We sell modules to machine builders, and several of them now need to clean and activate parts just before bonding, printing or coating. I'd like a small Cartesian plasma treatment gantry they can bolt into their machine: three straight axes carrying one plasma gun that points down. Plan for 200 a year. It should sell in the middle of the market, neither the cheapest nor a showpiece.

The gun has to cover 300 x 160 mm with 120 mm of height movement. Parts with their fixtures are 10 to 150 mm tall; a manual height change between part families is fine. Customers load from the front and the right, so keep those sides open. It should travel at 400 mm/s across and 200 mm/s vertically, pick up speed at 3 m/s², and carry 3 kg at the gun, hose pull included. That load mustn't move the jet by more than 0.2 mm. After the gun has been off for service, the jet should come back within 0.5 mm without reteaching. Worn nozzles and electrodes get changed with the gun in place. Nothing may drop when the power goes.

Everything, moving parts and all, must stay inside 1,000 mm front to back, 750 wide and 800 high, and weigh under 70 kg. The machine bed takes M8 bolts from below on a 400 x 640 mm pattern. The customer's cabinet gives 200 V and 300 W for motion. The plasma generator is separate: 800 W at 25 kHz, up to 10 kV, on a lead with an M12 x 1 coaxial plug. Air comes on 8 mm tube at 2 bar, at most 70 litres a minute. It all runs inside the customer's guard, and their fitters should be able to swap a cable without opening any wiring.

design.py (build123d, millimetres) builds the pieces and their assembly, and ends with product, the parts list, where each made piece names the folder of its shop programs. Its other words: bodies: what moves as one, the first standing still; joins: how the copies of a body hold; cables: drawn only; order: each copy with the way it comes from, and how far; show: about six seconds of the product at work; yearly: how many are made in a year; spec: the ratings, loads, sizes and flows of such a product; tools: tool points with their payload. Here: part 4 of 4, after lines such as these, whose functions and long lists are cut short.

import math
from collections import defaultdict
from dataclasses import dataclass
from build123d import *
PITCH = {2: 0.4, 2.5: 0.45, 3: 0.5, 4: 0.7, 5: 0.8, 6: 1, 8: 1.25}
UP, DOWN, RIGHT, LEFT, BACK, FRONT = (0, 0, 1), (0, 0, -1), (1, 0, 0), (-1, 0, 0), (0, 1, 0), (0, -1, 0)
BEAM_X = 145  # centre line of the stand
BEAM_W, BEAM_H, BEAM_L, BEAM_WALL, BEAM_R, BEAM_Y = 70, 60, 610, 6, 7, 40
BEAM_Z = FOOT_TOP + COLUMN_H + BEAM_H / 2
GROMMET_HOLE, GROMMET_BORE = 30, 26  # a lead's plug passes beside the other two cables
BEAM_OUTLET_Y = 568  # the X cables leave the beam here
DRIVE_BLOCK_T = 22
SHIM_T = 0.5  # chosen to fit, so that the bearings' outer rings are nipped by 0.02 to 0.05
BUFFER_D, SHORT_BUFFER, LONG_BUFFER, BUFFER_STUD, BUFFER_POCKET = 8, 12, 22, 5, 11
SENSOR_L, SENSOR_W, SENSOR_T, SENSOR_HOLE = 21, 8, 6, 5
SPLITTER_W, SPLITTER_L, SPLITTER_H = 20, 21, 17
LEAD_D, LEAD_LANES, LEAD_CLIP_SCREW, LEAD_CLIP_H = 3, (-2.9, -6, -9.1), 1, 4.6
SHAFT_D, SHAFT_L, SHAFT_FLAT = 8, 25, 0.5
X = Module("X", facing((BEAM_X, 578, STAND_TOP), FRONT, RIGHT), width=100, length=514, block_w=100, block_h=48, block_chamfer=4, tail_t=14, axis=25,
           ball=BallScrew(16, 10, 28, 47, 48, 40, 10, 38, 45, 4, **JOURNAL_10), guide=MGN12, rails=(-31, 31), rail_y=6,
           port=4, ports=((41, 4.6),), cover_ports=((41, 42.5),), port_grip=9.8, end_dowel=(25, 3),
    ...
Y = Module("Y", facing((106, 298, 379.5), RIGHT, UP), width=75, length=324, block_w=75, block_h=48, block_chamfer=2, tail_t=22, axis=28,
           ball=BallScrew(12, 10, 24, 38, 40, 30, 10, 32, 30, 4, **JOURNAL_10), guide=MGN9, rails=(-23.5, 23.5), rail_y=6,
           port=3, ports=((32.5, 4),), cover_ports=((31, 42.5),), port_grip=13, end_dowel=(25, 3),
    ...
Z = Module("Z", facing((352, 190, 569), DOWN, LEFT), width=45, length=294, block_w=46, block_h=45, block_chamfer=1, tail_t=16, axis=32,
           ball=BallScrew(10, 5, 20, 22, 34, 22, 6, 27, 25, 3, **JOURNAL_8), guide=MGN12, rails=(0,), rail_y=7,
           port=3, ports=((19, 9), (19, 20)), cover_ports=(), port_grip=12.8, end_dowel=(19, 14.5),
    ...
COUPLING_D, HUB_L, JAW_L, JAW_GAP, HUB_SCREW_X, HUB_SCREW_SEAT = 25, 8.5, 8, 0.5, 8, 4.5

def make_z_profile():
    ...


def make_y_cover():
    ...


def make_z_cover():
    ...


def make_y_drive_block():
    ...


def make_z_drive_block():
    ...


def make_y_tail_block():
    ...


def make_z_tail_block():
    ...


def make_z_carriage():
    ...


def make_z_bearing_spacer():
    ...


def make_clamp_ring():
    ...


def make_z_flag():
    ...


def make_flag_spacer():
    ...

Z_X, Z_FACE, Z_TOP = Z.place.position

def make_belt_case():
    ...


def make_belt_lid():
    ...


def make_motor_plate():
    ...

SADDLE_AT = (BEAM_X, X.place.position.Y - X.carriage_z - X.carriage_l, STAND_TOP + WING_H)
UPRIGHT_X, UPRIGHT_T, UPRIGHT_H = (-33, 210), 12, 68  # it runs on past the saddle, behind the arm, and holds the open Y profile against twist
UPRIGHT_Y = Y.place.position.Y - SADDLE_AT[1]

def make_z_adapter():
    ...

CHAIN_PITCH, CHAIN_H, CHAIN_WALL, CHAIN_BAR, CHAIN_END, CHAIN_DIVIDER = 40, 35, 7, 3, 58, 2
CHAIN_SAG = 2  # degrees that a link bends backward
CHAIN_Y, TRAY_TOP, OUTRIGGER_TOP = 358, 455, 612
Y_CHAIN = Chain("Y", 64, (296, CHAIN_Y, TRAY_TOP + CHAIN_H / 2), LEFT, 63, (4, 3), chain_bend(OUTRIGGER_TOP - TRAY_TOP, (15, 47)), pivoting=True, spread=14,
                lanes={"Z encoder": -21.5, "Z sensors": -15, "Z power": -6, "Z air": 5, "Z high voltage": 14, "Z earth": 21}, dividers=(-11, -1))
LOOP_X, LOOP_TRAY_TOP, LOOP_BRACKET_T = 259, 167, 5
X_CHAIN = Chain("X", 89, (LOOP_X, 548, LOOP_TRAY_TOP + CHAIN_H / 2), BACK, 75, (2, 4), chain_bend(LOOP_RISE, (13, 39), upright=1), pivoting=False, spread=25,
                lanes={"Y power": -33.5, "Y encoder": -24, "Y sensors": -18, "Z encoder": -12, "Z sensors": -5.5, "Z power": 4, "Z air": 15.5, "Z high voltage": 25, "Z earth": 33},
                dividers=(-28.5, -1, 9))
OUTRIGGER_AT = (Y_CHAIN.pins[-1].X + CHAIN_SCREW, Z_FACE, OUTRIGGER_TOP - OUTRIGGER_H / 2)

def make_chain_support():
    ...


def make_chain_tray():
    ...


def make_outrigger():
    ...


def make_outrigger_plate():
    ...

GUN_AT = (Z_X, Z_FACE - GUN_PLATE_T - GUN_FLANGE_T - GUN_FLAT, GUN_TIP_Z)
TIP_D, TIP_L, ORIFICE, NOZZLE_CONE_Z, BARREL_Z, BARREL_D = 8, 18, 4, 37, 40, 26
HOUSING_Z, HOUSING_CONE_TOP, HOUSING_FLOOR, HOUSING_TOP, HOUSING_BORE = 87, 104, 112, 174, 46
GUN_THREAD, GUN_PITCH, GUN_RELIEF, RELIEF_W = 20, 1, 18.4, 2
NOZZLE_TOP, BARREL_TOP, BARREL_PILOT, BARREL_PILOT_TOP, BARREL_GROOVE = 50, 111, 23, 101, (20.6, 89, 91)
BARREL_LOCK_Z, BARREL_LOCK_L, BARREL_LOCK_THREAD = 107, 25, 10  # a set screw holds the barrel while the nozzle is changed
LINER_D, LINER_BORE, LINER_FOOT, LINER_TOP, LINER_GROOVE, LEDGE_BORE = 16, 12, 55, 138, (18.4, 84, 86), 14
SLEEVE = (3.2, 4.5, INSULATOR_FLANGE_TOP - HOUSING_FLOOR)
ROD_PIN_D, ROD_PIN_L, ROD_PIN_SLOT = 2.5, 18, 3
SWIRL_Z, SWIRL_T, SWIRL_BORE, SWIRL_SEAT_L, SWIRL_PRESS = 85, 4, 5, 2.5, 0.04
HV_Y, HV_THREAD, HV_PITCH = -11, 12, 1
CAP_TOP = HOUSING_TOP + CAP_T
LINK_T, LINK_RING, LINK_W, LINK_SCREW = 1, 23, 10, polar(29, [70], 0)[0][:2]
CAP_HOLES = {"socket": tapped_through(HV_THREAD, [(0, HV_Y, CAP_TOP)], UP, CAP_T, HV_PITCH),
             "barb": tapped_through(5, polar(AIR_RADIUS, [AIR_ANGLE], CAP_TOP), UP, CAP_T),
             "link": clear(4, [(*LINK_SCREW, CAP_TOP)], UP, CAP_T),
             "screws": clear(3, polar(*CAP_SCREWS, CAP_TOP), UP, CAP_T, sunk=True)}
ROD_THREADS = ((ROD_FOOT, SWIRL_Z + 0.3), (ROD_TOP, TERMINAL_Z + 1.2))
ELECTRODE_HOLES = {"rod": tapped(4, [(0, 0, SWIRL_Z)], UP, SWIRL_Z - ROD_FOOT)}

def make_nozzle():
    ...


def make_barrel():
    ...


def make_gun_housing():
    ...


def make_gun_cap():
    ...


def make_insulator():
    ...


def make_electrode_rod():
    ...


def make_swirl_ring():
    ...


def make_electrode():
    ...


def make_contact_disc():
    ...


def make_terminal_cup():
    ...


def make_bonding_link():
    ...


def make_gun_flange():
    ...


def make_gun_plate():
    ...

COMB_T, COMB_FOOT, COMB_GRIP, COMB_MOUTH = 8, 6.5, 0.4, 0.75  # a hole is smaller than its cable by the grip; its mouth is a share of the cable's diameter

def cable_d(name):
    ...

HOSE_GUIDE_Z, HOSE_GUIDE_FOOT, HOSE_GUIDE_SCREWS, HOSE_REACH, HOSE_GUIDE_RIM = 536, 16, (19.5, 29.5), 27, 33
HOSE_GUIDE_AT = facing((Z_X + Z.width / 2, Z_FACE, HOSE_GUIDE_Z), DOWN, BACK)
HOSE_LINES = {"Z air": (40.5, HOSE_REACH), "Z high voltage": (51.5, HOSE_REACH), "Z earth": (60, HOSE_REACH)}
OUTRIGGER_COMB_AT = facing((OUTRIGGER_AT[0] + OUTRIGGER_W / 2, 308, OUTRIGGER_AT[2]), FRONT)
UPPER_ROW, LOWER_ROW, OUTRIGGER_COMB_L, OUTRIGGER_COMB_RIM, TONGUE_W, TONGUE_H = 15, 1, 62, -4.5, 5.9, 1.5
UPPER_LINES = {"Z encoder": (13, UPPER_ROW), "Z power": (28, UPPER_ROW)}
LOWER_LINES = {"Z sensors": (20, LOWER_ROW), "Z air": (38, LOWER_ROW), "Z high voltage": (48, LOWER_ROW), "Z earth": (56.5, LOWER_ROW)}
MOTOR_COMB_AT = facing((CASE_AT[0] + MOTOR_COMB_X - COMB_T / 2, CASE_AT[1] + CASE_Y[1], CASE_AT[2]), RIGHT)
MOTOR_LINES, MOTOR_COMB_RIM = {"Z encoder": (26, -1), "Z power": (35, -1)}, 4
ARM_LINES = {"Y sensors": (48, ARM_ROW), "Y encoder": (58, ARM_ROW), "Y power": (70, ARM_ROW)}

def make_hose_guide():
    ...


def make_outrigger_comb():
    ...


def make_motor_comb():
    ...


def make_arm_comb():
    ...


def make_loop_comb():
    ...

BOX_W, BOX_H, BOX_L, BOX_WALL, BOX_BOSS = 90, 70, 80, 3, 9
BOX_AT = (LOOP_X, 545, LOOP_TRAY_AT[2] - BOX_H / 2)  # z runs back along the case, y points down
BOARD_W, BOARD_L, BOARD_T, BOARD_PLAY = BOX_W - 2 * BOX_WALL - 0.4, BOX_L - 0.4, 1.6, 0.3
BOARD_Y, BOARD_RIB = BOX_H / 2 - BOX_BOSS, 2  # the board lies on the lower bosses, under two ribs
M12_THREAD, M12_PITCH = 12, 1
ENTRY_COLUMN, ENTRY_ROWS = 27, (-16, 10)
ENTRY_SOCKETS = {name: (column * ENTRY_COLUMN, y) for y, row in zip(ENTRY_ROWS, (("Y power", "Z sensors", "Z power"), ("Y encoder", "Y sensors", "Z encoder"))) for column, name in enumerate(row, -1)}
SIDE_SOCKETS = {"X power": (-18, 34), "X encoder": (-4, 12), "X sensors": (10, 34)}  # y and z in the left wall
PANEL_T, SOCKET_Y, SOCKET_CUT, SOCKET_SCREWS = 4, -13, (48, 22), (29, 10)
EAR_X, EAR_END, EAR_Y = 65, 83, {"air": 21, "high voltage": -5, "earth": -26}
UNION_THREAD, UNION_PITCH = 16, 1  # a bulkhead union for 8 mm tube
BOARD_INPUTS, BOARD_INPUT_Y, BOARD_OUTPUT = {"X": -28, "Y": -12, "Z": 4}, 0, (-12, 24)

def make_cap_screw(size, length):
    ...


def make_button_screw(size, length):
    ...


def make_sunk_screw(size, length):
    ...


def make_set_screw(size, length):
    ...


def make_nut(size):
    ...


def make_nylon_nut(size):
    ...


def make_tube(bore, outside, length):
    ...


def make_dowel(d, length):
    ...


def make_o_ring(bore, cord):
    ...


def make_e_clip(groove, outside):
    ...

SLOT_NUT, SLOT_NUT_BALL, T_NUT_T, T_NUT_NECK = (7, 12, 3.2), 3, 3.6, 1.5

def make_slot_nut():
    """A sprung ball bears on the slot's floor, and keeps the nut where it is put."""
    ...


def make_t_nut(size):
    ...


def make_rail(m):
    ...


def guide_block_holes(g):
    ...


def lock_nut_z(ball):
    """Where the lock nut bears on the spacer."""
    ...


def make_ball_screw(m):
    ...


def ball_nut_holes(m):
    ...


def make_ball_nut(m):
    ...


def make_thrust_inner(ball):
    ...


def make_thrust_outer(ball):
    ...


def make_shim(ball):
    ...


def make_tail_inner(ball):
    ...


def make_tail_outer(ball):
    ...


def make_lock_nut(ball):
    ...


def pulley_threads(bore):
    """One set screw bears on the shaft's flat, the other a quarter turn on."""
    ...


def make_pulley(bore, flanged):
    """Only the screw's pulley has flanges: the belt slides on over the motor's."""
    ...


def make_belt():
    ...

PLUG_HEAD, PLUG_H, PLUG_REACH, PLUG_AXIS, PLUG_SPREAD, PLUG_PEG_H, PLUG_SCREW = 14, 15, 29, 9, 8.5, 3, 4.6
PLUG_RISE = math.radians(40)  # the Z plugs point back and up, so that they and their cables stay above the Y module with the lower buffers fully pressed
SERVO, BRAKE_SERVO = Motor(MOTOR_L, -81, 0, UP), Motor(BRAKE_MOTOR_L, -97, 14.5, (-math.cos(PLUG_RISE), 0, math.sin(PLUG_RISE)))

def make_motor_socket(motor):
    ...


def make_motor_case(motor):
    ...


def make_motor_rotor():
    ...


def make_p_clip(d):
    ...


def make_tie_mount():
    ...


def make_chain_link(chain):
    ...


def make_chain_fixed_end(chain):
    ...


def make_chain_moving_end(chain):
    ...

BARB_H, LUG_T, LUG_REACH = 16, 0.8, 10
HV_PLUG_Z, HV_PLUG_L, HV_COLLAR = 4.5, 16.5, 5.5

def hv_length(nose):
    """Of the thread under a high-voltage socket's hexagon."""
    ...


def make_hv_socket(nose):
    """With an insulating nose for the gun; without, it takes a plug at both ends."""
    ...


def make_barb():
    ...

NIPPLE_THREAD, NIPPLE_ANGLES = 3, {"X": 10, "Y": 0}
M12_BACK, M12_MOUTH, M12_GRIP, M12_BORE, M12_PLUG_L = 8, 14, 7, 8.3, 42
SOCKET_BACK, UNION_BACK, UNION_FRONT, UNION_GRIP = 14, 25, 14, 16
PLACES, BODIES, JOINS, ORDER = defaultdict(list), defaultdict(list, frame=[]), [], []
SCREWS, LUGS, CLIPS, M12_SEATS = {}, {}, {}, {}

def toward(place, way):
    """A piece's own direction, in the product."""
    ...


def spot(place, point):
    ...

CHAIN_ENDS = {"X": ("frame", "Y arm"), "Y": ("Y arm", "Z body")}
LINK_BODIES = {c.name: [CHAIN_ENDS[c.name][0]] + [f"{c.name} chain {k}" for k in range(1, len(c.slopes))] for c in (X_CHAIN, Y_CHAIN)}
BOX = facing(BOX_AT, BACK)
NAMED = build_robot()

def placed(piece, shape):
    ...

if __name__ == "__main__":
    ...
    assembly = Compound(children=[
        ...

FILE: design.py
        *placed("Y ball screw", make_ball_screw(Y)),  # Y ball screw
        *placed("Y ball nut", make_ball_nut(Y)),  # Y ball nut
        *placed("Y drive block", make_y_drive_block()),  # Y drive block
        *placed("Y tail block", make_y_tail_block()),  # Y tail block
        *placed("Y cover", make_y_cover()),  # Y cover
        *placed("Z profile", make_z_profile()),  # Z profile
        *placed("Slot nut", make_slot_nut()),  # Slot nut
        *placed("Z rail", make_rail(Z)),  # Z rail
        *placed("Z carriage", make_z_carriage()),  # Z carriage
        *placed("Z ball screw", make_ball_screw(Z)),  # Z ball screw
        *placed("Z ball nut", make_ball_nut(Z)),  # Z ball nut
        *placed("Z drive block", make_z_drive_block()),  # Z drive block
        *placed("Bearing 708 inner", make_thrust_inner(Z.ball)),  # Bearing 708 inner
        *placed("Bearing 708 outer", make_thrust_outer(Z.ball)),  # Bearing 708 outer
        *placed("Shim 16x22", make_shim(Z.ball)),  # Shim 16x22
        *placed("Z bearing spacer", make_z_bearing_spacer()),  # Z bearing spacer
        *placed("Lock nut M8", make_lock_nut(Z.ball)),  # Lock nut M8
        *placed("Bearing 626 inner", make_tail_inner(Z.ball)),  # Bearing 626 inner
        *placed("Bearing 626 outer", make_tail_outer(Z.ball)),  # Bearing 626 outer
        *placed("Clip 4", make_e_clip(*Z.ball.clip)),  # Clip 4
        *placed("Z tail block", make_z_tail_block()),  # Z tail block
        *placed("Z cover", make_z_cover()),  # Z cover
        *placed("Flag spacer", make_flag_spacer()),  # Flag spacer
        *placed("Z flag", make_z_flag()),  # Z flag
        *placed("Clamp ring", make_clamp_ring()),  # Clamp ring
        *placed("Belt case", make_belt_case()),  # Belt case
        *placed("Screw pulley", make_pulley(Z.ball.drive_d, flanged=True)),  # Screw pulley
        *placed("Motor plate", make_motor_plate()),  # Motor plate
        *placed("Brake motor", make_motor_case(BRAKE_SERVO)),  # Brake motor
        *placed("Brake motor rotor", make_motor_rotor()),  # Brake motor rotor
        *placed("Brake motor socket", make_motor_socket(BRAKE_SERVO)),  # Brake motor socket
        *placed("Motor pulley", make_pulley(SHAFT_D, flanged=False)),  # Motor pulley
        *placed("Belt", make_belt()),  # Belt
        *placed("Belt lid", make_belt_lid()),  # Belt lid
        *placed("Z adapter", make_z_adapter()),  # Z adapter
        *placed("Tie mount", make_tie_mount()),  # Tie mount
        *placed("Chain support", make_chain_support()),  # Chain support
        *placed("Chain tray", make_chain_tray()),  # Chain tray
        *placed("Outrigger plate", make_outrigger_plate()),  # Outrigger plate
        *placed("Outrigger", make_outrigger()),  # Outrigger
        *placed("T-nut", make_t_nut(5)),  # T-nut
        *placed("T-nut M4", make_t_nut(4)),  # T-nut M4
        *placed("Y chain fixed end", make_chain_fixed_end(Y_CHAIN)),  # Y chain fixed end
        *placed("Nylon nut M5", make_nylon_nut(5)),  # Nylon nut M5
        *placed("Y chain moving end", make_chain_moving_end(Y_CHAIN)),  # Y chain moving end
        *placed("Y chain link", make_chain_link(Y_CHAIN)),  # Y chain link
        *placed("Electrode rod", make_electrode_rod()),  # Electrode rod
        *placed("Swirl ring", make_swirl_ring()),  # Swirl ring
        *placed("Electrode", make_electrode()),  # Electrode
        *placed("Insulator", make_insulator()),  # Insulator
        *placed("Dowel 2.5x18", make_dowel(ROD_PIN_D, ROD_PIN_L)),  # Dowel 2.5x18
        *placed("Spacer sleeve", make_tube(*SLEEVE)),  # Spacer sleeve
        *placed("Nut M4", make_nut(4)),  # Nut M4
        *placed("Contact disc", make_contact_disc()),  # Contact disc
        *placed("Terminal cup", make_terminal_cup()),  # Terminal cup
        *placed("Bonding link", make_bonding_link()),  # Bonding link
        *placed("Barrel", make_barrel()),  # Barrel
        *placed("O-ring 20x1.5", make_o_ring(20, 1.5)),  # O-ring 20x1.5
        *placed("O-ring 16x1.5", make_o_ring(16, 1.5)),  # O-ring 16x1.5
        *placed("Nozzle", make_nozzle()),  # Nozzle
        *placed("Gun housing", make_gun_housing()),  # Gun housing
        *placed("Barrel lock screw", make_set_screw(4, BARREL_LOCK_L)),  # Barrel lock screw
        *placed("Ceramic liner", make_tube(LINER_BORE, LINER_D - 0.1, LINER_TOP - LINER_FOOT)),  # Ceramic liner
        *placed("O-ring 5x1.5", make_o_ring(5, 1.5)),  # O-ring 5x1.5
        *placed("Gun cap", make_gun_cap()),  # Gun cap
        *placed("O-ring 42x2", make_o_ring(42, 2)),  # O-ring 42x2
        *placed("High-voltage socket", make_hv_socket(nose=True)),  # High-voltage socket
        *placed("Hose barb", make_barb()),  # Hose barb
        *placed("Gun flange", make_gun_flange()),  # Gun flange
        *placed("Gun plate", make_gun_plate()),  # Gun plate
        *placed("Hose guide", make_hose_guide()),  # Hose guide
        *placed("Outrigger comb", make_outrigger_comb()),  # Outrigger comb
        *placed("Motor comb", make_motor_comb()),  # Motor comb
        *placed("Arm comb", make_arm_comb()),  # Arm comb
        *placed("Loop comb", make_loop_comb()),  # Loop comb
        *placed("P-clip 6", make_p_clip(6)),  # P-clip 6
        *placed("P-clip 5.5", make_p_clip(5.5)),  # P-clip 5.5
        *placed("P-clip 4", make_p_clip(4)),  # P-clip 4
        *placed("Button screw M3x6", make_button_screw(3, 6)),  # Button screw M3x6
        *placed("Button screw M3x8", make_button_screw(3, 8)),  # Button screw M3x8
        *placed("Button screw M4x16", make_button_screw(4, 16)),  # Button screw M4x16
        *placed("Button screw M5x8", make_button_screw(5, 8)),  # Button screw M5x8
        *placed("Button screw M5x12", make_button_screw(5, 12)),  # Button screw M5x12
        *placed("Button screw M5x14", make_button_screw(5, 14)),  # Button screw M5x14
        *placed("Button screw M5x16", make_button_screw(5, 16)),  # Button screw M5x16
        *placed("Cap screw M2x16", make_cap_screw(2, 16)),  # Cap screw M2x16
        *placed("Cap screw M2.5x10", make_cap_screw(2.5, 10)),  # Cap screw M2.5x10
        *placed("Cap screw M3x6", make_cap_screw(3, 6)),  # Cap screw M3x6
        *placed("Cap screw M3x8", make_cap_screw(3, 8)),  # Cap screw M3x8
        *placed("Cap screw M3x10", make_cap_screw(3, 10)),  # Cap screw M3x10
        *placed("Cap screw M3x12", make_cap_screw(3, 12)),  # Cap screw M3x12
        *placed("Cap screw M3x14", make_cap_screw(3, 14)),  # Cap screw M3x14
        *placed("Cap screw M3x16", make_cap_screw(3, 16)),  # Cap screw M3x16
        *placed("Cap screw M3x20", make_cap_screw(3, 20)),  # Cap screw M3x20
        *placed("Cap screw M4x6", make_cap_screw(4, 6)),  # Cap screw M4x6
        *placed("Cap screw M4x12", make_cap_screw(4, 12)),  # Cap screw M4x12
        *placed("Cap screw M4x16", make_cap_screw(4, 16)),  # Cap screw M4x16
        *placed("Cap screw M4x20", make_cap_screw(4, 20)),  # Cap screw M4x20
        *placed("Cap screw M4x25", make_cap_screw(4, 25)),  # Cap screw M4x25
        *placed("Cap screw M5x10", make_cap_screw(5, 10)),  # Cap screw M5x10
        *placed("Cap screw M5x12", make_cap_screw(5, 12)),  # Cap screw M5x12
        *placed("Cap screw M5x16", make_cap_screw(5, 16)),  # Cap screw M5x16
        *placed("Cap screw M5x20", make_cap_screw(5, 20)),  # Cap screw M5x20
        *placed("Cap screw M6x14", make_cap_screw(6, 14)),  # Cap screw M6x14
        *placed("Cap screw M6x16", make_cap_screw(6, 16)),  # Cap screw M6x16
        *placed("Cap screw M8x25", make_cap_screw(8, 25)),  # Cap screw M8x25
        *placed("Set screw M3x4", make_set_screw(3, 4)),  # Set screw M3x4
        *placed("Set screw M8x10", make_set_screw(8, 10)),  # Set screw M8x10
        *placed("Sunk screw M3x6", make_sunk_screw(3, 6)),  # Sunk screw M3x6
        *placed("Sunk screw M3x8", make_sunk_screw(3, 8)),  # Sunk screw M3x8
        *placed("Sunk screw M3x16", make_sunk_screw(3, 16)),  # Sunk screw M3x16
        *placed("Sunk screw M4x8", make_sunk_screw(4, 8)),  # Sunk screw M4x8
        *placed("Sunk screw M4x12", make_sunk_screw(4, 12)),  # Sunk screw M4x12
        *placed("Sunk screw M4x14", make_sunk_screw(4, 14)),  # Sunk screw M4x14
        *placed("Sunk screw M5x16", make_sunk_screw(5, 16)),  # Sunk screw M5x16
    ])

# ---------------------------------------------------------------- cables, which the finished robot carries

BEND_RADII = 3.1  # diameters
LOOP_TURNS = {"air": 456, "high voltage": 464, "earth": 472}  # where the gun's lines turn up before the X chain
ENTRY_TURNS = dict(zip(ENTRY_ROWS, (473, 463)))  # the same for each row of sockets
WIRE_D, RIBBON_D, PIGTAIL_D = 2.5, 3, 3
EARTH = "#7fb32b plastic"
SHEATHS = {"sensors": "#8d9094 plastic", "encoder": "black rubber", "power": "black rubber", "air": "#c9d3da plastic", "high voltage": "#8d9094 plastic", "earth": EARTH}


def cable_point(body, at, way):
    return [body, [round(v, 2) for v in at], [round(v, 4) for v in way]]

def route(body, corners, d):
    """A cable's points along straight runs between corners, which it rounds at its least radius."""
    corners, points = [Vector(c) for c in corners], []
    ways = [(b - a).normalized() for a, b in zip(corners, corners[1:])]
    points.append((corners[0], ways[0]))
    for corner, into, out in zip(corners[1:], ways, ways[1:]):
        reach = BEND_RADII * d * math.tan(math.radians(into.get_angle(out)) / 2)
        points += [(corner - into * reach, into), (corner + out * reach, out)]
    points.append((corners[-1], ways[-1]))
    kept = [p for k, p in enumerate(points) if k == 0 or (p[0] - points[k - 1][0]).length > 0.5]
    return [cable_point(body, at, way) for at, way in kept]


def through_chain(chain, name):
    pins, lane = chain.pins, chain.across * chain.lanes[name]
    return [cable_point(body, (a + b) / 2 + lane, (b - a).normalized()) for a, b, body in zip(pins, pins[1:], LINK_BODIES[chain.name])]


def lug_end(name):
    return Vector(spot(LUGS[name], (LUG_REACH - 2, 0, LUG_T + 6)))


def m12_end(name):
    return Vector(spot(M12_SEATS[name], (0, 0, M12_MOUTH - M12_GRIP + M12_PLUG_L)))


def in_comb(place, lines, name, z=COMB_T / 2):
    return Vector(spot(place, (*lines[name], z)))


def socket_end(x, y):
    return Vector(spot(BOX, (x, SOCKET_Y + y, BOX_L + PANEL_T - SOCKET_BACK)))


def plug_end(axis, k):
    motor = BRAKE_SERVO if axis == "Z" else SERVO
    return Vector(spot(NAMED[axis]["motor place"] * motor.plugs()[k], (PLUG_REACH, 0, PLUG_AXIS)))


def trunk_end(m, x, y):
    """Where the trunk cable leaves a module's splitter, x and y as on its side."""
    return Vector(spot(m.place, (m.side * (m.block_w / 2 + (12 if m is Y else 5)), m.splitter_y + y, x - DRIVE_BLOCK_T / 2)))


def pigtail(name):
    """A socket's flying leads in the case: to the board, or to the multipole socket, which has the motors at its ends and the encoders in its middle."""
    start, way = Vector(spot(M12_SEATS[name], (0, 0, -M12_BACK))), Vector(toward(M12_SEATS[name], DOWN))
    if "sensors" in name:
        end = Vector(LOOP_X + BOARD_INPUTS[name[0]], BOX_AT[1] + BOX_L / 2 + BOARD_INPUT_Y, BOX_AT[2] - BOARD_Y + BOARD_T + 3)
        return [start, *([] if name in SIDE_SOCKETS else [start + way * 6]), (end.X, end.Y - 6 * (name in SIDE_SOCKETS), start.Z), end]
    end = socket_end(*{"Y power": (-20, 6), "Y encoder": (-4, 6), "Z encoder": (3, 6), "Z power": (16, 6), "X power": (-19, -5), "X encoder": (-4, -5)}[name])
    if name in SIDE_SOCKETS:
        return [start, (min(end.X, LOOP_X - 12), start.Y, start.Z), end - Vector(0, 8, 0), end]
    return [start, start + way * 4, end - Vector(0, 36 if "power" in name else 14, 0), end]


def loop_cable(name):
    """From the connector case or its ear, and through the X chain."""
    kind, pin = name[2:], X_CHAIN.pins[0] + X_CHAIN.across * X_CHAIN.lanes[name]
    if kind in EAR_Y:
        before, turn = UNION_BACK if kind == "air" else hv_length(nose=False) - HV_COLLAR + HV_PLUG_L, LOOP_TURNS[kind]
        start = lug_end("ear") if kind == "earth" else Vector(spot(BOX, (EAR_X, EAR_Y[kind], BOX_L + PANEL_T - before)))
    else:
        start, turn = m12_end(name), ENTRY_TURNS[ENTRY_SOCKETS[name][1]]
    return route("frame", [start, (start.X, turn, start.Z), (pin.X, turn, pin.Z), pin], cable_d(name)) + through_chain(X_CHAIN, name)


def arm_cable(name, y, x, corners):
    """On from the X chain: forward to y, across to x, and round the corners."""
    pin = X_CHAIN.pins[-1] + X_CHAIN.across * X_CHAIN.lanes[name]
    return loop_cable(name) + route("Y arm", [pin - Vector(0, CHAIN_PITCH / 2, 0), (pin.X, y, pin.Z), (x, y, pin.Z), *corners], cable_d(name))


def y_cable(name, x, corners):
    """Through both arm combs to x."""
    return arm_cable(name, SADDLE_AT[1] + UPRIGHT_Y + UPRIGHT_T + ARM_LINES[name][0], x, corners)


def y_motor_cable(name, plug):
    clip = CLIPS[name]
    return y_cable(name, clip.X, [clip + Vector(0, 30, 0), (clip.X, plug.Y, clip.Z), (plug.X + 20, plug.Y, plug.Z), plug])


def z_cable(name, corners):
    """On through the loop comb and the Y chain, and forward and down through the outrigger's comb."""
    fixed, moving = Y_CHAIN.pins[0], Y_CHAIN.pins[-1]
    y, x_up, held = CHAIN_Y + Y_CHAIN.lanes[name], fixed.X + CHAIN_END + 30, in_comb(OUTRIGGER_COMB_AT, {**UPPER_LINES, **LOWER_LINES}, name, 0)
    lower = arm_cable(name, y, x_up, [(x_up, y, fixed.Z), (fixed.X, y, fixed.Z)])
    upper = [(moving.X + CHAIN_PITCH / 2, y, moving.Z), (held.X, y, moving.Z), held + Vector(0, 1.4 * cable_d(name), 0), (held.X, corners[0], held.Z), *corners[1:]]
    return lower + through_chain(Y_CHAIN, name) + route("Z body", upper, cable_d(name))


def z_motor_cable(name, plug):
    """Along the belt case's back, through the motor's comb, and down to the plug."""
    held, top = in_comb(MOTOR_COMB_AT, MOTOR_LINES, name), OUTRIGGER_AT[2] + UPPER_ROW
    along = [(held.X - 50, held.Y, top), held - Vector(15, 0, 0), (plug.X, held.Y, held.Z)]
    return z_cable(name, [held.Y, *along, (plug.X, held.Y, plug.Z + (held.Y - plug.Y) * math.tan(PLUG_RISE)), plug])


def gun_cable(name, y, z, corners):
    """Aslant from y, under the belt case to z, and down through the hose guide."""
    held = in_comb(HOSE_GUIDE_AT, HOSE_LINES, name, COMB_T)
    return z_cable(name, [y, (held.X, held.Y, z), held - Vector(0, 0, cable_d(name)), *corners])


def x_cable(name, shift, corners):
    """From the connector case, along the inside of the beam, to its far end; shift is from the middle of the grommet."""
    start, x, y, z = m12_end(name), BEAM_X + shift[0], BEAM_OUTLET_Y + shift[1], BEAM_Z - shift[0]
    return route("frame", [start, (x, start.Y, start.Z), (x, y, BEAM_Z - BEAM_H / 2 - 10), (x, y, z), (x, corners[0], z), *corners[1:]], cable_d(name))


def sensor_leads(m, body):
    leads, flat, rise = [], (m.width + LEAD_D) / 2, m.block_w / 2 + 2.5
    for k, (z, shift) in enumerate(zip(m.sensors, LEAD_LANES)):
        lane, turn, start = m.sensor_y + shift, -4 - 6 * k, z - SENSOR_L / 2
        corners = [(flat, m.sensor_y, start), (flat, m.sensor_y, start - 4), (flat, lane, start - 10 - 3 * k)]
        if m is X:  # straight into the splitter's end
            corners += [(flat, lane, (SPLITTER_L - DRIVE_BLOCK_T) / 2)]
        else:
            corners += [(flat, lane, 8), (rise, lane, turn), (rise, m.splitter_y - SPLITTER_W / 2, turn)]
        leads.append({"d": LEAD_D, "finish": SHEATHS["sensors"], "through": route(body, [spot(m.place, (m.side * x, y, z)) for x, y, z in corners], LEAD_D)})
    return leads


def lay_cables():
    gun = Vector(GUN_AT)
    plug, barb = gun + Vector(0, HV_Y, CAP_TOP + LINK_T + HV_PLUG_Z + HV_PLUG_L), gun + Vector(CAP_HOLES["barb"].at[0]) + Vector(0, 0, BARB_H)
    side, gun_earth, clip = Z_X + Z.width / 2 + HOSE_REACH, lug_end("gun"), CLIPS["Z earth"]
    (xa, xb), (ya, yb), (za, zb) = ((plug_end(axis, 0), plug_end(axis, 1)) for axis in "XYZ")
    x_trunk, y_trunk, z_trunk = trunk_end(X, -SPLITTER_L / 2, 0), trunk_end(Y, 0, -SPLITTER_W / 2), trunk_end(Z, 0, SPLITTER_W / 2)
    runs = {"X encoder": x_cable("X encoder", (-6, -5), [668, (xa.X, 668, xa.Z), xa]),
            "X power": x_cable("X power", (0, 7), [678, (xb.X, 678, xb.Z), xb]),
            "X sensors": x_cable("X sensors", (6, -6), [680, (x_trunk.X, 680, x_trunk.Z), x_trunk]),
            "Y power": y_motor_cable("Y power", yb),
            "Y encoder": y_motor_cable("Y encoder", ya),
            "Y sensors": y_cable("Y sensors", y_trunk.X, [(y_trunk.X, 312, y_trunk.Z), y_trunk]),
            "Z encoder": z_motor_cable("Z encoder", za),
            "Z power": z_motor_cable("Z power", zb),
            "Z sensors": z_cable("Z sensors", [294, (345, 262, z_trunk.Z), (z_trunk.X, 242, z_trunk.Z), z_trunk]),
            "Z air": gun_cable("Z air", 286, 568, [(side, 145, 400), (barb.X, barb.Y, 368), barb]),
            "Z high voltage": gun_cable("Z high voltage", 288, 572, [(side, 165, 410), (plug.X, plug.Y, 375), plug]),
            "Z earth": gun_cable("Z earth", 290, 576, [(side, 205, 450), (side - 2, clip.Y, 335), clip + Vector(0, 0, 10), (clip.X, clip.Y, gun_earth.Z), (gun_earth.X, 188, gun_earth.Z), gun_earth])}
    cables = [{"d": cable_d(name), "finish": SHEATHS[name[2:]], "through": run} for name, run in runs.items()]
    cables += [{"d": PIGTAIL_D, "finish": SHEATHS[name[2:]], "through": route("frame", pigtail(name), PIGTAIL_D)} for name in M12_SEATS]
    panel, case, entry, outside, stand = map(lug_end, ("connector plate", "case", "entry plate", "case to stand", "stand"))
    to_panel, to_entry, to_case = (socket_end(21.5, y) for y in (6, 0, -5))
    turn = to_panel.Y - 14
    wires = [[to_panel, (to_panel.X, turn, to_panel.Z), (panel.X, turn, panel.Z), panel],
             [to_case, (to_case.X, case.Y, case.Z), case],
             [to_entry, to_entry - Vector(0, 20, 0), entry + Vector(0, 20, 0), entry],
             [outside, (stand.X, stand.Y, outside.Z), stand]]
    cables += [{"d": WIRE_D, "finish": EARTH, "through": route("frame", corners, WIRE_D)} for corners in wires]
    header = Vector(LOOP_X + BOARD_OUTPUT[0], BOX_AT[1] + BOX_L / 2 + BOARD_OUTPUT[1], BOX_AT[2] - BOARD_Y + BOARD_T)
    signals = socket_end(BOARD_OUTPUT[0], 8.5)
    cables.append({"d": RIBBON_D, "finish": SHEATHS["sensors"], "through": route("frame", [header, (header.X, header.Y - 6, signals.Z), signals], RIBBON_D)})
    return cables + sensor_leads(X, "frame") + sensor_leads(Y, "Y arm") + sensor_leads(Z, "Z body")


# ---------------------------------------------------------------- the product

AL, PROFILE_AL, STEEL, SHEET_STEEL = "aluminium 6061-T6", "aluminium 6063-T6", "mild steel S235", "steel DC01"
SILVER, BLACK, WHITE, GREY = "anodised aluminium", "#25262a anodised aluminium", "#ececee paint", "#bfc1c3 paint"
MADE = {(AL, SILVER): ["Base plate", "X carriage", "Y carriage", "Z carriage", "Saddle", "Upright", "Rib", "Z adapter", "Outrigger plate", "Gun plate"],
        (AL, BLACK): ["X drive block", "Y drive block", "Z drive block", "X tail block", "Y tail block", "Z tail block", "Motor adapter", "Belt case", "Gun flange", "Gun housing", "Gun cap"],
        (AL, WHITE): ["Module plate"],
        (PROFILE_AL, SILVER): ["X profile", "Y profile", "Z profile", "X cover", "Y cover", "Toe clamp", "Outrigger", "Connector case"],
        ("aluminium 5052-H32", SILVER): ["Z cover", "Belt lid", "Motor plate", "Entry plate", "Connector plate"],
        (STEEL, WHITE): ["Near foot", "Far foot", "Column", "Gusset", "Beam", "Beam pad"],
        (STEEL, GREY): ["Loop bracket"],
        (SHEET_STEEL, GREY): ["Chain support", "Chain tray", "Loop tray"],
        (SHEET_STEEL, "zinc steel"): ["Flag", "Z flag", "Flag spacer"],
        ("steel C45", "blackened steel"): ["Bearing spacer", "Z bearing spacer", "Clamp ring"],
        ("stainless steel 304", "#25262a paint"): ["Barrel"],
        ("stainless steel 304", "stainless steel"): ["Nozzle"],
        ("PTFE", "white plastic"): ["Insulator", "Terminal cup"],
        ("brass C360", "brass"): ["Electrode rod", "Swirl ring", "Contact disc"],
        ("copper", "copper"): ["Electrode"],
        ("copper", "tin"): ["Bonding link"],
        ("acetal (POM)", "black plastic"): ["Hose guide", "Outrigger comb", "Motor comb", "Arm comb", "Loop comb"],
        ("FR4", "green plastic"): ["Sensor board"]}


def thread(male, d, start, end, pitch=None):
    return {"male": male, "d": d, "pitch": pitch or PITCH[d], "from": list(start), "to": list(end)}


def axial(male, d, z0, z1, pitch=None):
    return thread(male, d, (0, 0, z0), (0, 0, z1), pitch)


def threads_in(holes, d):
    return [thread(False, d, p, Vector(p) - Vector(holes.way) * holes.depth) for p in holes.at]


def bought(name, material, finish, grams, threads=()):
    return {"bought": name, "material": material, "finish": finish, "grams": grams, **({"threads": list(threads)} if threads else {})}


def list_pieces():
    pieces = {name: {"folder": name.lower().replace(" ", "_"), "material": material, "finish": finish} for (material, finish), names in MADE.items() for name in names}
    planned = {"Nozzle": [axial(True, GUN_THREAD, BARREL_Z + RELIEF_W, NOZZLE_TOP, GUN_PITCH)],
               "Barrel": [axial(False, GUN_THREAD, BARREL_Z, NOZZLE_TOP, GUN_PITCH), axial(True, GUN_THREAD, BARREL_PILOT_TOP + RELIEF_W, BARREL_TOP, GUN_PITCH)],
               "Gun housing": [axial(False, GUN_THREAD, BARREL_PILOT_TOP + 0.5, HOUSING_FLOOR, GUN_PITCH)],
               "Electrode rod": [axial(True, 4, *sorted(ends)) for ends in ROD_THREADS],
               "Electrode": [axial(False, 4, SWIRL_Z - ELECTRODE_HOLES["rod"].thread, SWIRL_Z)]}
    for name, threads in planned.items():
        pieces[name]["threads"] = threads
    pieces.update({name: {"bought": standard, "finish": "zinc steel"} for name, standard in SCREWS.items()})
    standard = {"Nut M4": "ISO4035 M4", "Nylon nut M5": "ISO7040 M5", "Washer M3": "ISO7089 M3", "Washer M4": "ISO7089 M4",
                "Clip 6": "DIN6799 6", "Clip 4": "DIN6799 4",
                **{f"Dowel {size}": f"ISO2338 {size}" for size in ("8x20", "6x16", "4x12", "3x10", "2.5x18")},
                **{f"Bearing {n} {ring}": f"BEARING {n}" for n in ("608", "626") for ring in ("inner", "outer")}}
    pieces.update({name: {"bought": code} for name, code in standard.items()})
    pieces.update({f"O-ring {size}": {"bought": f"ORING {size}", "material": "rubber FKM"} for size in ("20x1.5", "5x1.5", "42x2", "16x1.5")})
    hard = ("bearing steel 100Cr6", "steel")
    for m, screw_grams, nut_grams in ((X, 780, 210), (Y, 290, 130), (Z, 175, 50)):
        b, g, name = m.ball, m.guide, f"ball screw {m.ball.d} x {m.ball.lead}, C7, with flange nut and machined ends"
        pieces[f"{m.name} ball screw"] = bought(name, *hard, screw_grams, [axial(True, b.journal, lock_nut_z(b) - b.lock_nut[2], lock_nut_z(b) + 2, 1)])
        pieces[f"{m.name} ball nut"] = bought(name, *hard, nut_grams, threads_in(ball_nut_holes(m)["grease"], 3))
        pieces[f"{m.name} rail"] = bought(f"profile rail {g.name}, {m.rail_l} long", *hard, round(g.grams_a_metre * m.rail_l / 1000))
        pieces[f"{g.name}H block"] = bought(f"recirculating ball guide block {g.name}H", *hard, g.block_grams, threads_in(guide_block_holes(g)["screws"], 3))
        for ring, share in (("inner", 0.3), ("outer", 0.7)):
            pieces[f"Bearing {b.bearing[0]} {ring}"] = bought(f"angular contact ball bearing {b.bearing[0]}, {b.journal} x {b.bearing[1]} x {b.bearing[2]}, sealed, of a preloaded pair", *hard, round(share * (19 if m.cover else 12)))
        pieces[f"Shim {b.shim[0]}x{b.shim[1]}"] = bought(f"shim ring DIN 988 {b.shim[0]} x {b.shim[1]} x {SHIM_T}", "steel C45", "steel", 0.8)
        pieces[f"Lock nut M{b.journal}"] = bought(f"bearing lock nut M{b.journal}x1, self-locking", "steel C45", "blackened steel", b.journal, [axial(False, b.journal, 0, b.lock_nut[2], 1)])
    servo = "AC servo motor, 40 mm flange, 100 W, 200 V 0.9 A, 0.32 N m, 3000 rpm, 17-bit encoder"
    braked = servo + ", spring-applied brake 24 V 0.26 A"
    servo_threads, braked_threads = ([thread(False, 2, p, Vector(p) - Vector(0, 5, 0)) for p in motor.plug_screws()] for motor in (SERVO, BRAKE_SERVO))
    pieces.update({"Servo motor": bought(servo, "aluminium A380", "#25262a paint", 420, servo_threads),
                   "Servo rotor": bought(servo, "steel C45", "steel", 90),
                   "Brake motor": bought(braked, "aluminium A380", "#25262a paint", 585),
                   "Brake motor rotor": bought(braked, "steel C45", "steel", 90),
                   "Brake motor socket": bought(braked, "zinc", "nickel", 15, braked_threads)})
    for chain, link_grams, end_grams in ((X_CHAIN, 36, 50), (Y_CHAIN, 31, 40)):
        name = f"cable chain 25 x {chain.width - 2 * CHAIN_WALL}, pitch {CHAIN_PITCH}, R{chain.radius}, snap-open, with dividers and strain-relief end brackets"
        name += ", the moving one pivoting" * chain.pivoting
        for piece, grams in (("link", link_grams), ("fixed end", end_grams), ("moving end", end_grams)):
            pieces[f"{chain.name} chain {piece}"] = bought(name, "PA6-GF30", "#25262a plastic", grams)
    for code, kind in (("power", "M-coded, 5 poles and earth, 630 V 8 A"), ("encoder", "A-coded, 8 poles, screened, 30 V 2 A"), ("sensors", "B-coded, 5 poles, 60 V 4 A")):
        pieces[f"M12 {code} socket"] = bought(f"M12 panel socket with flying leads, {kind}", "brass C360", "nickel", 14,
                                              [axial(True, M12_THREAD, *ends, M12_PITCH) for ends in ((0, -M12_BACK), (M12_MOUTH - M12_GRIP - 2, M12_MOUTH))])
        pieces[f"M12 {code} plug"] = bought(f"M12 cable plug, {kind}", "PA6", "black plastic", 14, [axial(False, M12_THREAD, 0, M12_GRIP, M12_PITCH)])
    stud = [axial(True, 3, 0, -BUFFER_STUD)]
    screw_set, motor_set = ([t for holes in pulley_threads(bore).values() for t in threads_in(holes, 3)] for bore in (Z.ball.drive_d, SHAFT_D))
    sensor = "inductive proximity sensor 8 x 21, range 2.5 mm, 24 V 15 mA, three-wire PNP, normally closed"
    pieces.update({
        "Motor plug": bought("angled servo power plug, keyed, 6 poles, 250 V 5 A", "zinc", "nickel", 14),
        "Encoder plug": bought("angled servo encoder plug, keyed unlike the power plug, 7 poles, screened, 30 V 1 A", "zinc", "nickel", 14),
        "Coupling hub": bought("jaw coupling clamp hub 25 mm, bore 8, 4 N m", AL, SILVER, 12, [thread(False, 2.5, (HUB_SCREW_X, -0.5, HUB_L / 2), (HUB_SCREW_X, -9, HUB_L / 2))]),
        "Coupling spider": bought("jaw coupling spider 25 mm, 98 Shore A", "TPU", "#c0281e plastic", 2),
        "Screw pulley": bought("timing pulley HTD 3M, 24 teeth, bore 6, with flanges", AL, SILVER, 15, screw_set),
        "Motor pulley": bought("timing pulley HTD 3M, 24 teeth, bore 8, without flanges", AL, SILVER, 12, motor_set),
        "Belt": bought("timing belt HTD 252-3M-9", "rubber CR", "black rubber", 6),
        "Short buffer": bought(f"polyurethane buffer {BUFFER_D} x {SHORT_BUFFER} with M3 stud", "TPU", "black rubber", 1, stud),
        "Long buffer": bought(f"polyurethane buffer {BUFFER_D} x {LONG_BUFFER} with M3 stud", "TPU", "black rubber", 2, stud),
        "Sensor": bought(sensor, "PBT-GF30", "black plastic", 3),
        "Grey sensor": bought(sensor, "PBT-GF30", "#e4e4e4 plastic", 3),
        "Sensor splitter": bought("moulded three-way sensor splitter, 24 V 2 A", "PA6", "black plastic", 10),
        "Flat splitter": bought("flat moulded three-way sensor splitter, 24 V 2 A", "PA6", "black plastic", 6),
        "Lead clip": bought("flat clip for three 3 mm leads and an M3 screw", "PA6", "#e4e4e4 plastic", 0.5),
        **{f"P-clip {d}": bought(f"P-clip for {d} mm cable and an M3 screw", "PA6", "black plastic", 0.4) for d in (4, 5.5, 6)},
        "Slot nut": bought("slot nut M4 with a sprung ball, 7 x 12 x 3.2", STEEL, "zinc steel", 1.8, [axial(False, 4, 0, SLOT_NUT[2])]),
        "T-nut": bought("T-slot nut M5, slot 6", STEEL, "zinc steel", 2, [axial(False, 5, -T_NUT_T, T_NUT_NECK)]),
        "T-nut M4": bought("T-slot nut M4, slot 6", STEEL, "zinc steel", 2, [axial(False, 4, -T_NUT_T, T_NUT_NECK)]),
        "Tie mount": bought("cable tie mount for an M3 screw", "PA6", "black plastic", 0.5),
        "Ceramic liner": bought(f"ground alumina tube 15.9 x {LINER_BORE} x {LINER_TOP - LINER_FOOT}", "ceramic", "white ceramic", 27),
        "Spacer sleeve": bought("spacer sleeve 3.2 x 4.5 x 8", "brass C360", "nickel", 0.5),
        "Barrel lock screw": bought(f"set screw M4 x {BARREL_LOCK_L} with a brass tip", "stainless steel 304", "stainless steel", 2, [axial(True, 4, 0, -BARREL_LOCK_L)]),
        "Hose barb": bought("hose barb M5 for 8 mm tube, sealed thread", "brass C360", "nickel", 4, [axial(True, 5, 0, -5)]),
        "Earth lug": bought("flag ring terminal M4", "copper", "tin", 1),
        "Lock washer M4": bought("serrated lock washer DIN 6798 A 4.3", "spring steel", "zinc steel", 0.14),
        "Grease nipple": bought("funnel grease nipple M3", "brass C360", "nickel", 0.4, [axial(True, 3, 0, -NIPPLE_THREAD)]),
        "Beam plug": bought("tube end plug 70 x 60 with a cable opening", "LDPE", "white plastic", 11),
        "Beam grommet": bought(f"grommet {GROMMET_BORE} x {GROMMET_HOLE} for a 6 mm wall", "rubber EPDM", "black rubber", 3),
        "Multipole socket": bought("modular panel socket, keyed, 14 x 250 V 10 A, 36 signal contacts in a screened insert, and a leading earth", "zinc", "grey paint", 70),
        "Air union": bought("push-in bulkhead union M16x1 for 8 mm tube", "brass C360", "nickel", 34, [axial(True, UNION_THREAD, 0, 1 - UNION_BACK, UNION_PITCH)]),
        "High-voltage socket": bought("high-voltage coaxial socket M12x1, 30 deep, gas-tight, with a ribbed PTFE nose and a sprung contact pin, 15 kV 1 A", "brass C360", "nickel", 20,
                                      [axial(True, HV_THREAD, *ends, HV_PITCH) for ends in ((HV_PLUG_Z - 1, HV_PLUG_Z + HV_COLLAR), (0, -hv_length(nose=True)))]),
        "High-voltage coupler": bought("high-voltage coaxial panel coupler M12x1, 30 deep at each end, 15 kV 1 A", "brass C360", "nickel", 32,
                                       [axial(True, HV_THREAD, 0, -hv_length(nose=False), HV_PITCH)]),  # its outer end takes the generator's plug
        "High-voltage plug": bought("high-voltage coaxial plug M12x1 with a PTFE nose 30 long, 15 kV 1 A", "brass C360", "nickel", 18, [axial(False, HV_THREAD, 0, HV_COLLAR, HV_PITCH)])})
    return pieces


MOTOR_TORQUE, MOTOR_PEAK, MOTOR_RPM, SCREW_EFFICIENCY = 0.32, 0.95, 3000, 0.9
RANGES = {"X": [-X.travel[1], -X.travel[0]], "Y": list(Y.travel), "Z": list(Z.travel)}
SLIDES = {"X": (X, "frame", "Y arm", BACK), "Y": (Y, "Y arm", "Y carriage", RIGHT), "Z": (Z, "Y carriage", "Z body", UP)}


def link_turns(chain):
    """How far each link is turned on the one before it."""
    return [b - a for a, b in zip([0, *chain.slopes], chain.slopes)]


def list_motion():
    joints, couples, stops, drives, loops = [], [], [], [], []
    for name, (m, on, moves, way) in SLIDES.items():
        named, axis = NAMED[name], spot(m.place, (0, m.axis, m.carriage_z + m.carriage_l / 2))
        joints.append({"name": name, "type": "slide", "on": on, "moves": moves, "at": axis, "axis": list(way), "range": RANGES[name]})
        joints.append({"name": f"{name} screw", "type": "hinge", "on": moves if m is Z else on, "moves": f"{name} screw", "at": spot(m.place, (0, m.axis, -DRIVE_BLOCK_T / 2)), "axis": list(way)})
        couples.append({"follows": f"{name} screw", "drive": name, "ratio": (1 if m is Z else -1) * 360 / m.ball.lead, "between": [named["screw"], named["nut"]], "unit": True})
        for end, buffer in zip(RANGES[name], named["stops"][::-1] if m is X else named["stops"]):
            stops.append({"joint": name, "at": end, "between": [named["carriage"], buffer]})
        thrust = 2 * math.pi * SCREW_EFFICIENCY * 1000 / m.ball.lead
        drives.append({"joint": name, "by": named["motor"], "rated": int(MOTOR_TORQUE * thrust), "peak": int(MOTOR_PEAK * thrust), "speed": MOTOR_RPM * m.ball.lead / 60, "brake": m is Z})
    joints.append({"name": "Z rotor", "type": "hinge", "on": "Z body", "moves": "Z rotor", "at": spot(NAMED["Z"]["motor place"], (0, 0, 0)), "axis": list(UP)})
    couples.append({"follows": "Z rotor", "drive": "Z screw", "between": NAMED["Z"]["pulleys"], "belt": NAMED["Z"]["belt"]})
    for chain in (X_CHAIN, Y_CHAIN):
        (fixed, moving), bodies = CHAIN_ENDS[chain.name], LINK_BODIES[chain.name]
        for on, moves, pin, bent in zip([fixed, *bodies], bodies, chain.pins, link_turns(chain)):
            if moves != on:
                outward = 0 if on == fixed else CHAIN_SAG  # there the link lies on the tray
                joints.append({"name": moves, "type": "hinge", "on": on, "moves": moves, "at": list(pin), "axis": list(chain.across),
                               "range": [round(-outward - bent, 1), round(2 * chain.wedges[1] - bent, 1)], "limp": True})
        loops.append({"between": [bodies[-1], moving], "at": list(chain.pins[-1]), "axis": list(chain.across)})
    return {"joints": joints, "couples": couples, "stops": stops, "drives": drives, "loops": loops}


def rolled(x):
    """The X chain's hinges with the arm at x: the bend moves on by one link for two pitches."""
    turns, shift = link_turns(X_CHAIN), round(x / (2 * CHAIN_PITCH))
    middle = X_CHAIN.runs[0] + len(X_CHAIN.bend) // 2
    return {name: round(turns[(k - shift) % len(turns)] - turns[k], 2) for k, name in enumerate(LINK_BODIES["X"]) if k not in (0, middle, middle + 1)}


def draped(y, z):
    """The Y chain's hinges with the gun at y and z: a level run, an even bend, and a straight run to the moving end."""
    count, goal = len(Y_CHAIN.slopes), Y_CHAIN.pins[-1] + Vector(y, 0, z)

    def slopes(start, top):
        return [min(max((k - start) * DRAPE_TURN, 0), top) for k in range(count)]

    def miss(start, top):
        return sum((Y_CHAIN.heading(slope) * CHAIN_PITCH for slope in slopes(start, top)), Y_CHAIN.pins[0]) - goal
    start, top = Y_CHAIN.runs[0], 180
    for _ in range(10):  # Newton's steps
        off = miss(start, top)
        a, b = (miss(start + 0.01, top) - off) / 0.01, (miss(start, top + 0.01) - off) / 0.01
        start, top = start - off.cross(b).Y / a.cross(b).Y, top - a.cross(off).Y / a.cross(b).Y
    shape = slopes(start, top) if y or z else Y_CHAIN.slopes
    turns = zip(LINK_BODIES["Y"], [0, *shape], shape, link_turns(Y_CHAIN))
    return {name: round(after - before - drawn, 2) for k, (name, before, after, drawn) in enumerate(turns) if k not in (0, *DRAPE_FREE)}


def list_show():
    show, here = [], (0, 0, 0)
    for *there, seconds in PATH:
        legs = max(abs(there[0] - here[0]) // (2 * CHAIN_PITCH), 1) if there[0] != here[0] else math.ceil(math.dist(here, there) / CHAIN_PITCH)
        for k in range(1, legs + 1):
            point = [round(a + (b - a) * k / legs, 1) for a, b in zip(here, there)]
            show.append({"move": {**dict(zip("XYZ", point)), **rolled(point[0]), **draped(*point[1:])}, "seconds": round(seconds / legs, 2), "steady": legs > 1})
        here = there
    return show


# At 3 m/s2 with the payload, X asks 0.19, Y 0.12 and Z 0.16 of the motors' 0.32 N m; the brake holds six times Z's load.
DRAPE_TURN, DRAPE_FREE = 32, (6, 8)
PATH = [(-80, 0, 0, 0.4), (-80, -80, -35, 0.5), (160, -80, -35, 0.9), (160, 0, -35, 0.4), (-80, 0, -35, 0.9), (-80, 80, -35, 0.4), (160, 80, -35, 0.9), (160, 80, 70, 0.6), (160, 0, 0, 0.5), (0, 0, 0, 0.6)]

product = {
    "name": "Cartesian plasma treatment gantry",
    "yearly": 200,
    "pieces": list_pieces(),
    "bodies": dict(BODIES),
    "joins": JOINS,
    **list_motion(),
    "tools": [{"on": "Nozzle-1", "at": list(GUN_AT), "payload_kg": 3}],
    # Supply, all from the cabinet through the multipole socket, and from the generator through its own coupler and union:
    #   200 V three-phase from three 100 W servo drives behind the cabinet's breakers, 0.9 A rated and 2.7 A peak each: X, Y and Z power cables, 4 x 0.5 mm2 with earth.
    #   5 V 0.1 A from each drive: X, Y and Z encoder cables, back to that drive's encoder input.
    #   24 V 0.26 A from the brake relay: the Z brake, on two more cores of the Z power cable.
    #   24 V 0.2 A, fused on the sensor board: nine sensors on three-core leads, through three splitters and five-core trunks, to nine controller inputs.
    #     A line is high while its sensor is clear, so a blown fuse or a broken lead reads as a limit.
    #   Each of these nine cables has a coded M12 plug at the connector case; power and encoder plugs are coded apart at the motors too.
    #   Protective earth: from the multipole socket to a screw each on the case and its two plates, and to each motor and its axis in the power cable;
    #     from the case to the stand's screw; and from the plate's ear to the gun's housing by a high-flex 4 mm2 wire.
    #   Up to 10 kV at 25 kHz, 800 W from the generator: electrode and earthed nozzle, on a high-flex, double-screened coaxial lead with a plug at each end.
    #     The arc's 0.8 A returns on its screen, through the bonding link. Air at 2 bar: the 8 mm tube.
    #   The robot works inside a guard. Its switch and the stop button work a safety relay, which cuts the generator at once,
    #     and the drives' torque and the brake's 24 V once they have braked (stop category 1).
    "cables": lay_cables(),
    # Set screws, and screws on the moving links, go in with medium threadlocker; the nozzle's thread with anti-seize.
    # The X and Y covers draw out lengthwise once their tail block is off its dowels, and the Z cover slides down, with the axes in place.
    "order": ORDER,
    "show": list_show(),
    "spec": {"grams": 61500,
             "size": [740, 547, 647],
             "volts": 200, "watts": 300, "hot": {"Nozzle-1": 200},  # the three motors; the jet has its own supply
             "loads": [{"on": "Gun housing-1", "newtons": 30, "way": list(DOWN)}],
             "flows": [{"of": "air", "bar": 2, "in": spot(PLACES["Hose barb"][0], (0, 0, BARB_H - 2)), "out": spot(Pos(GUN_AT), (0, 0, 2)), "bore": 0.7}]},
}
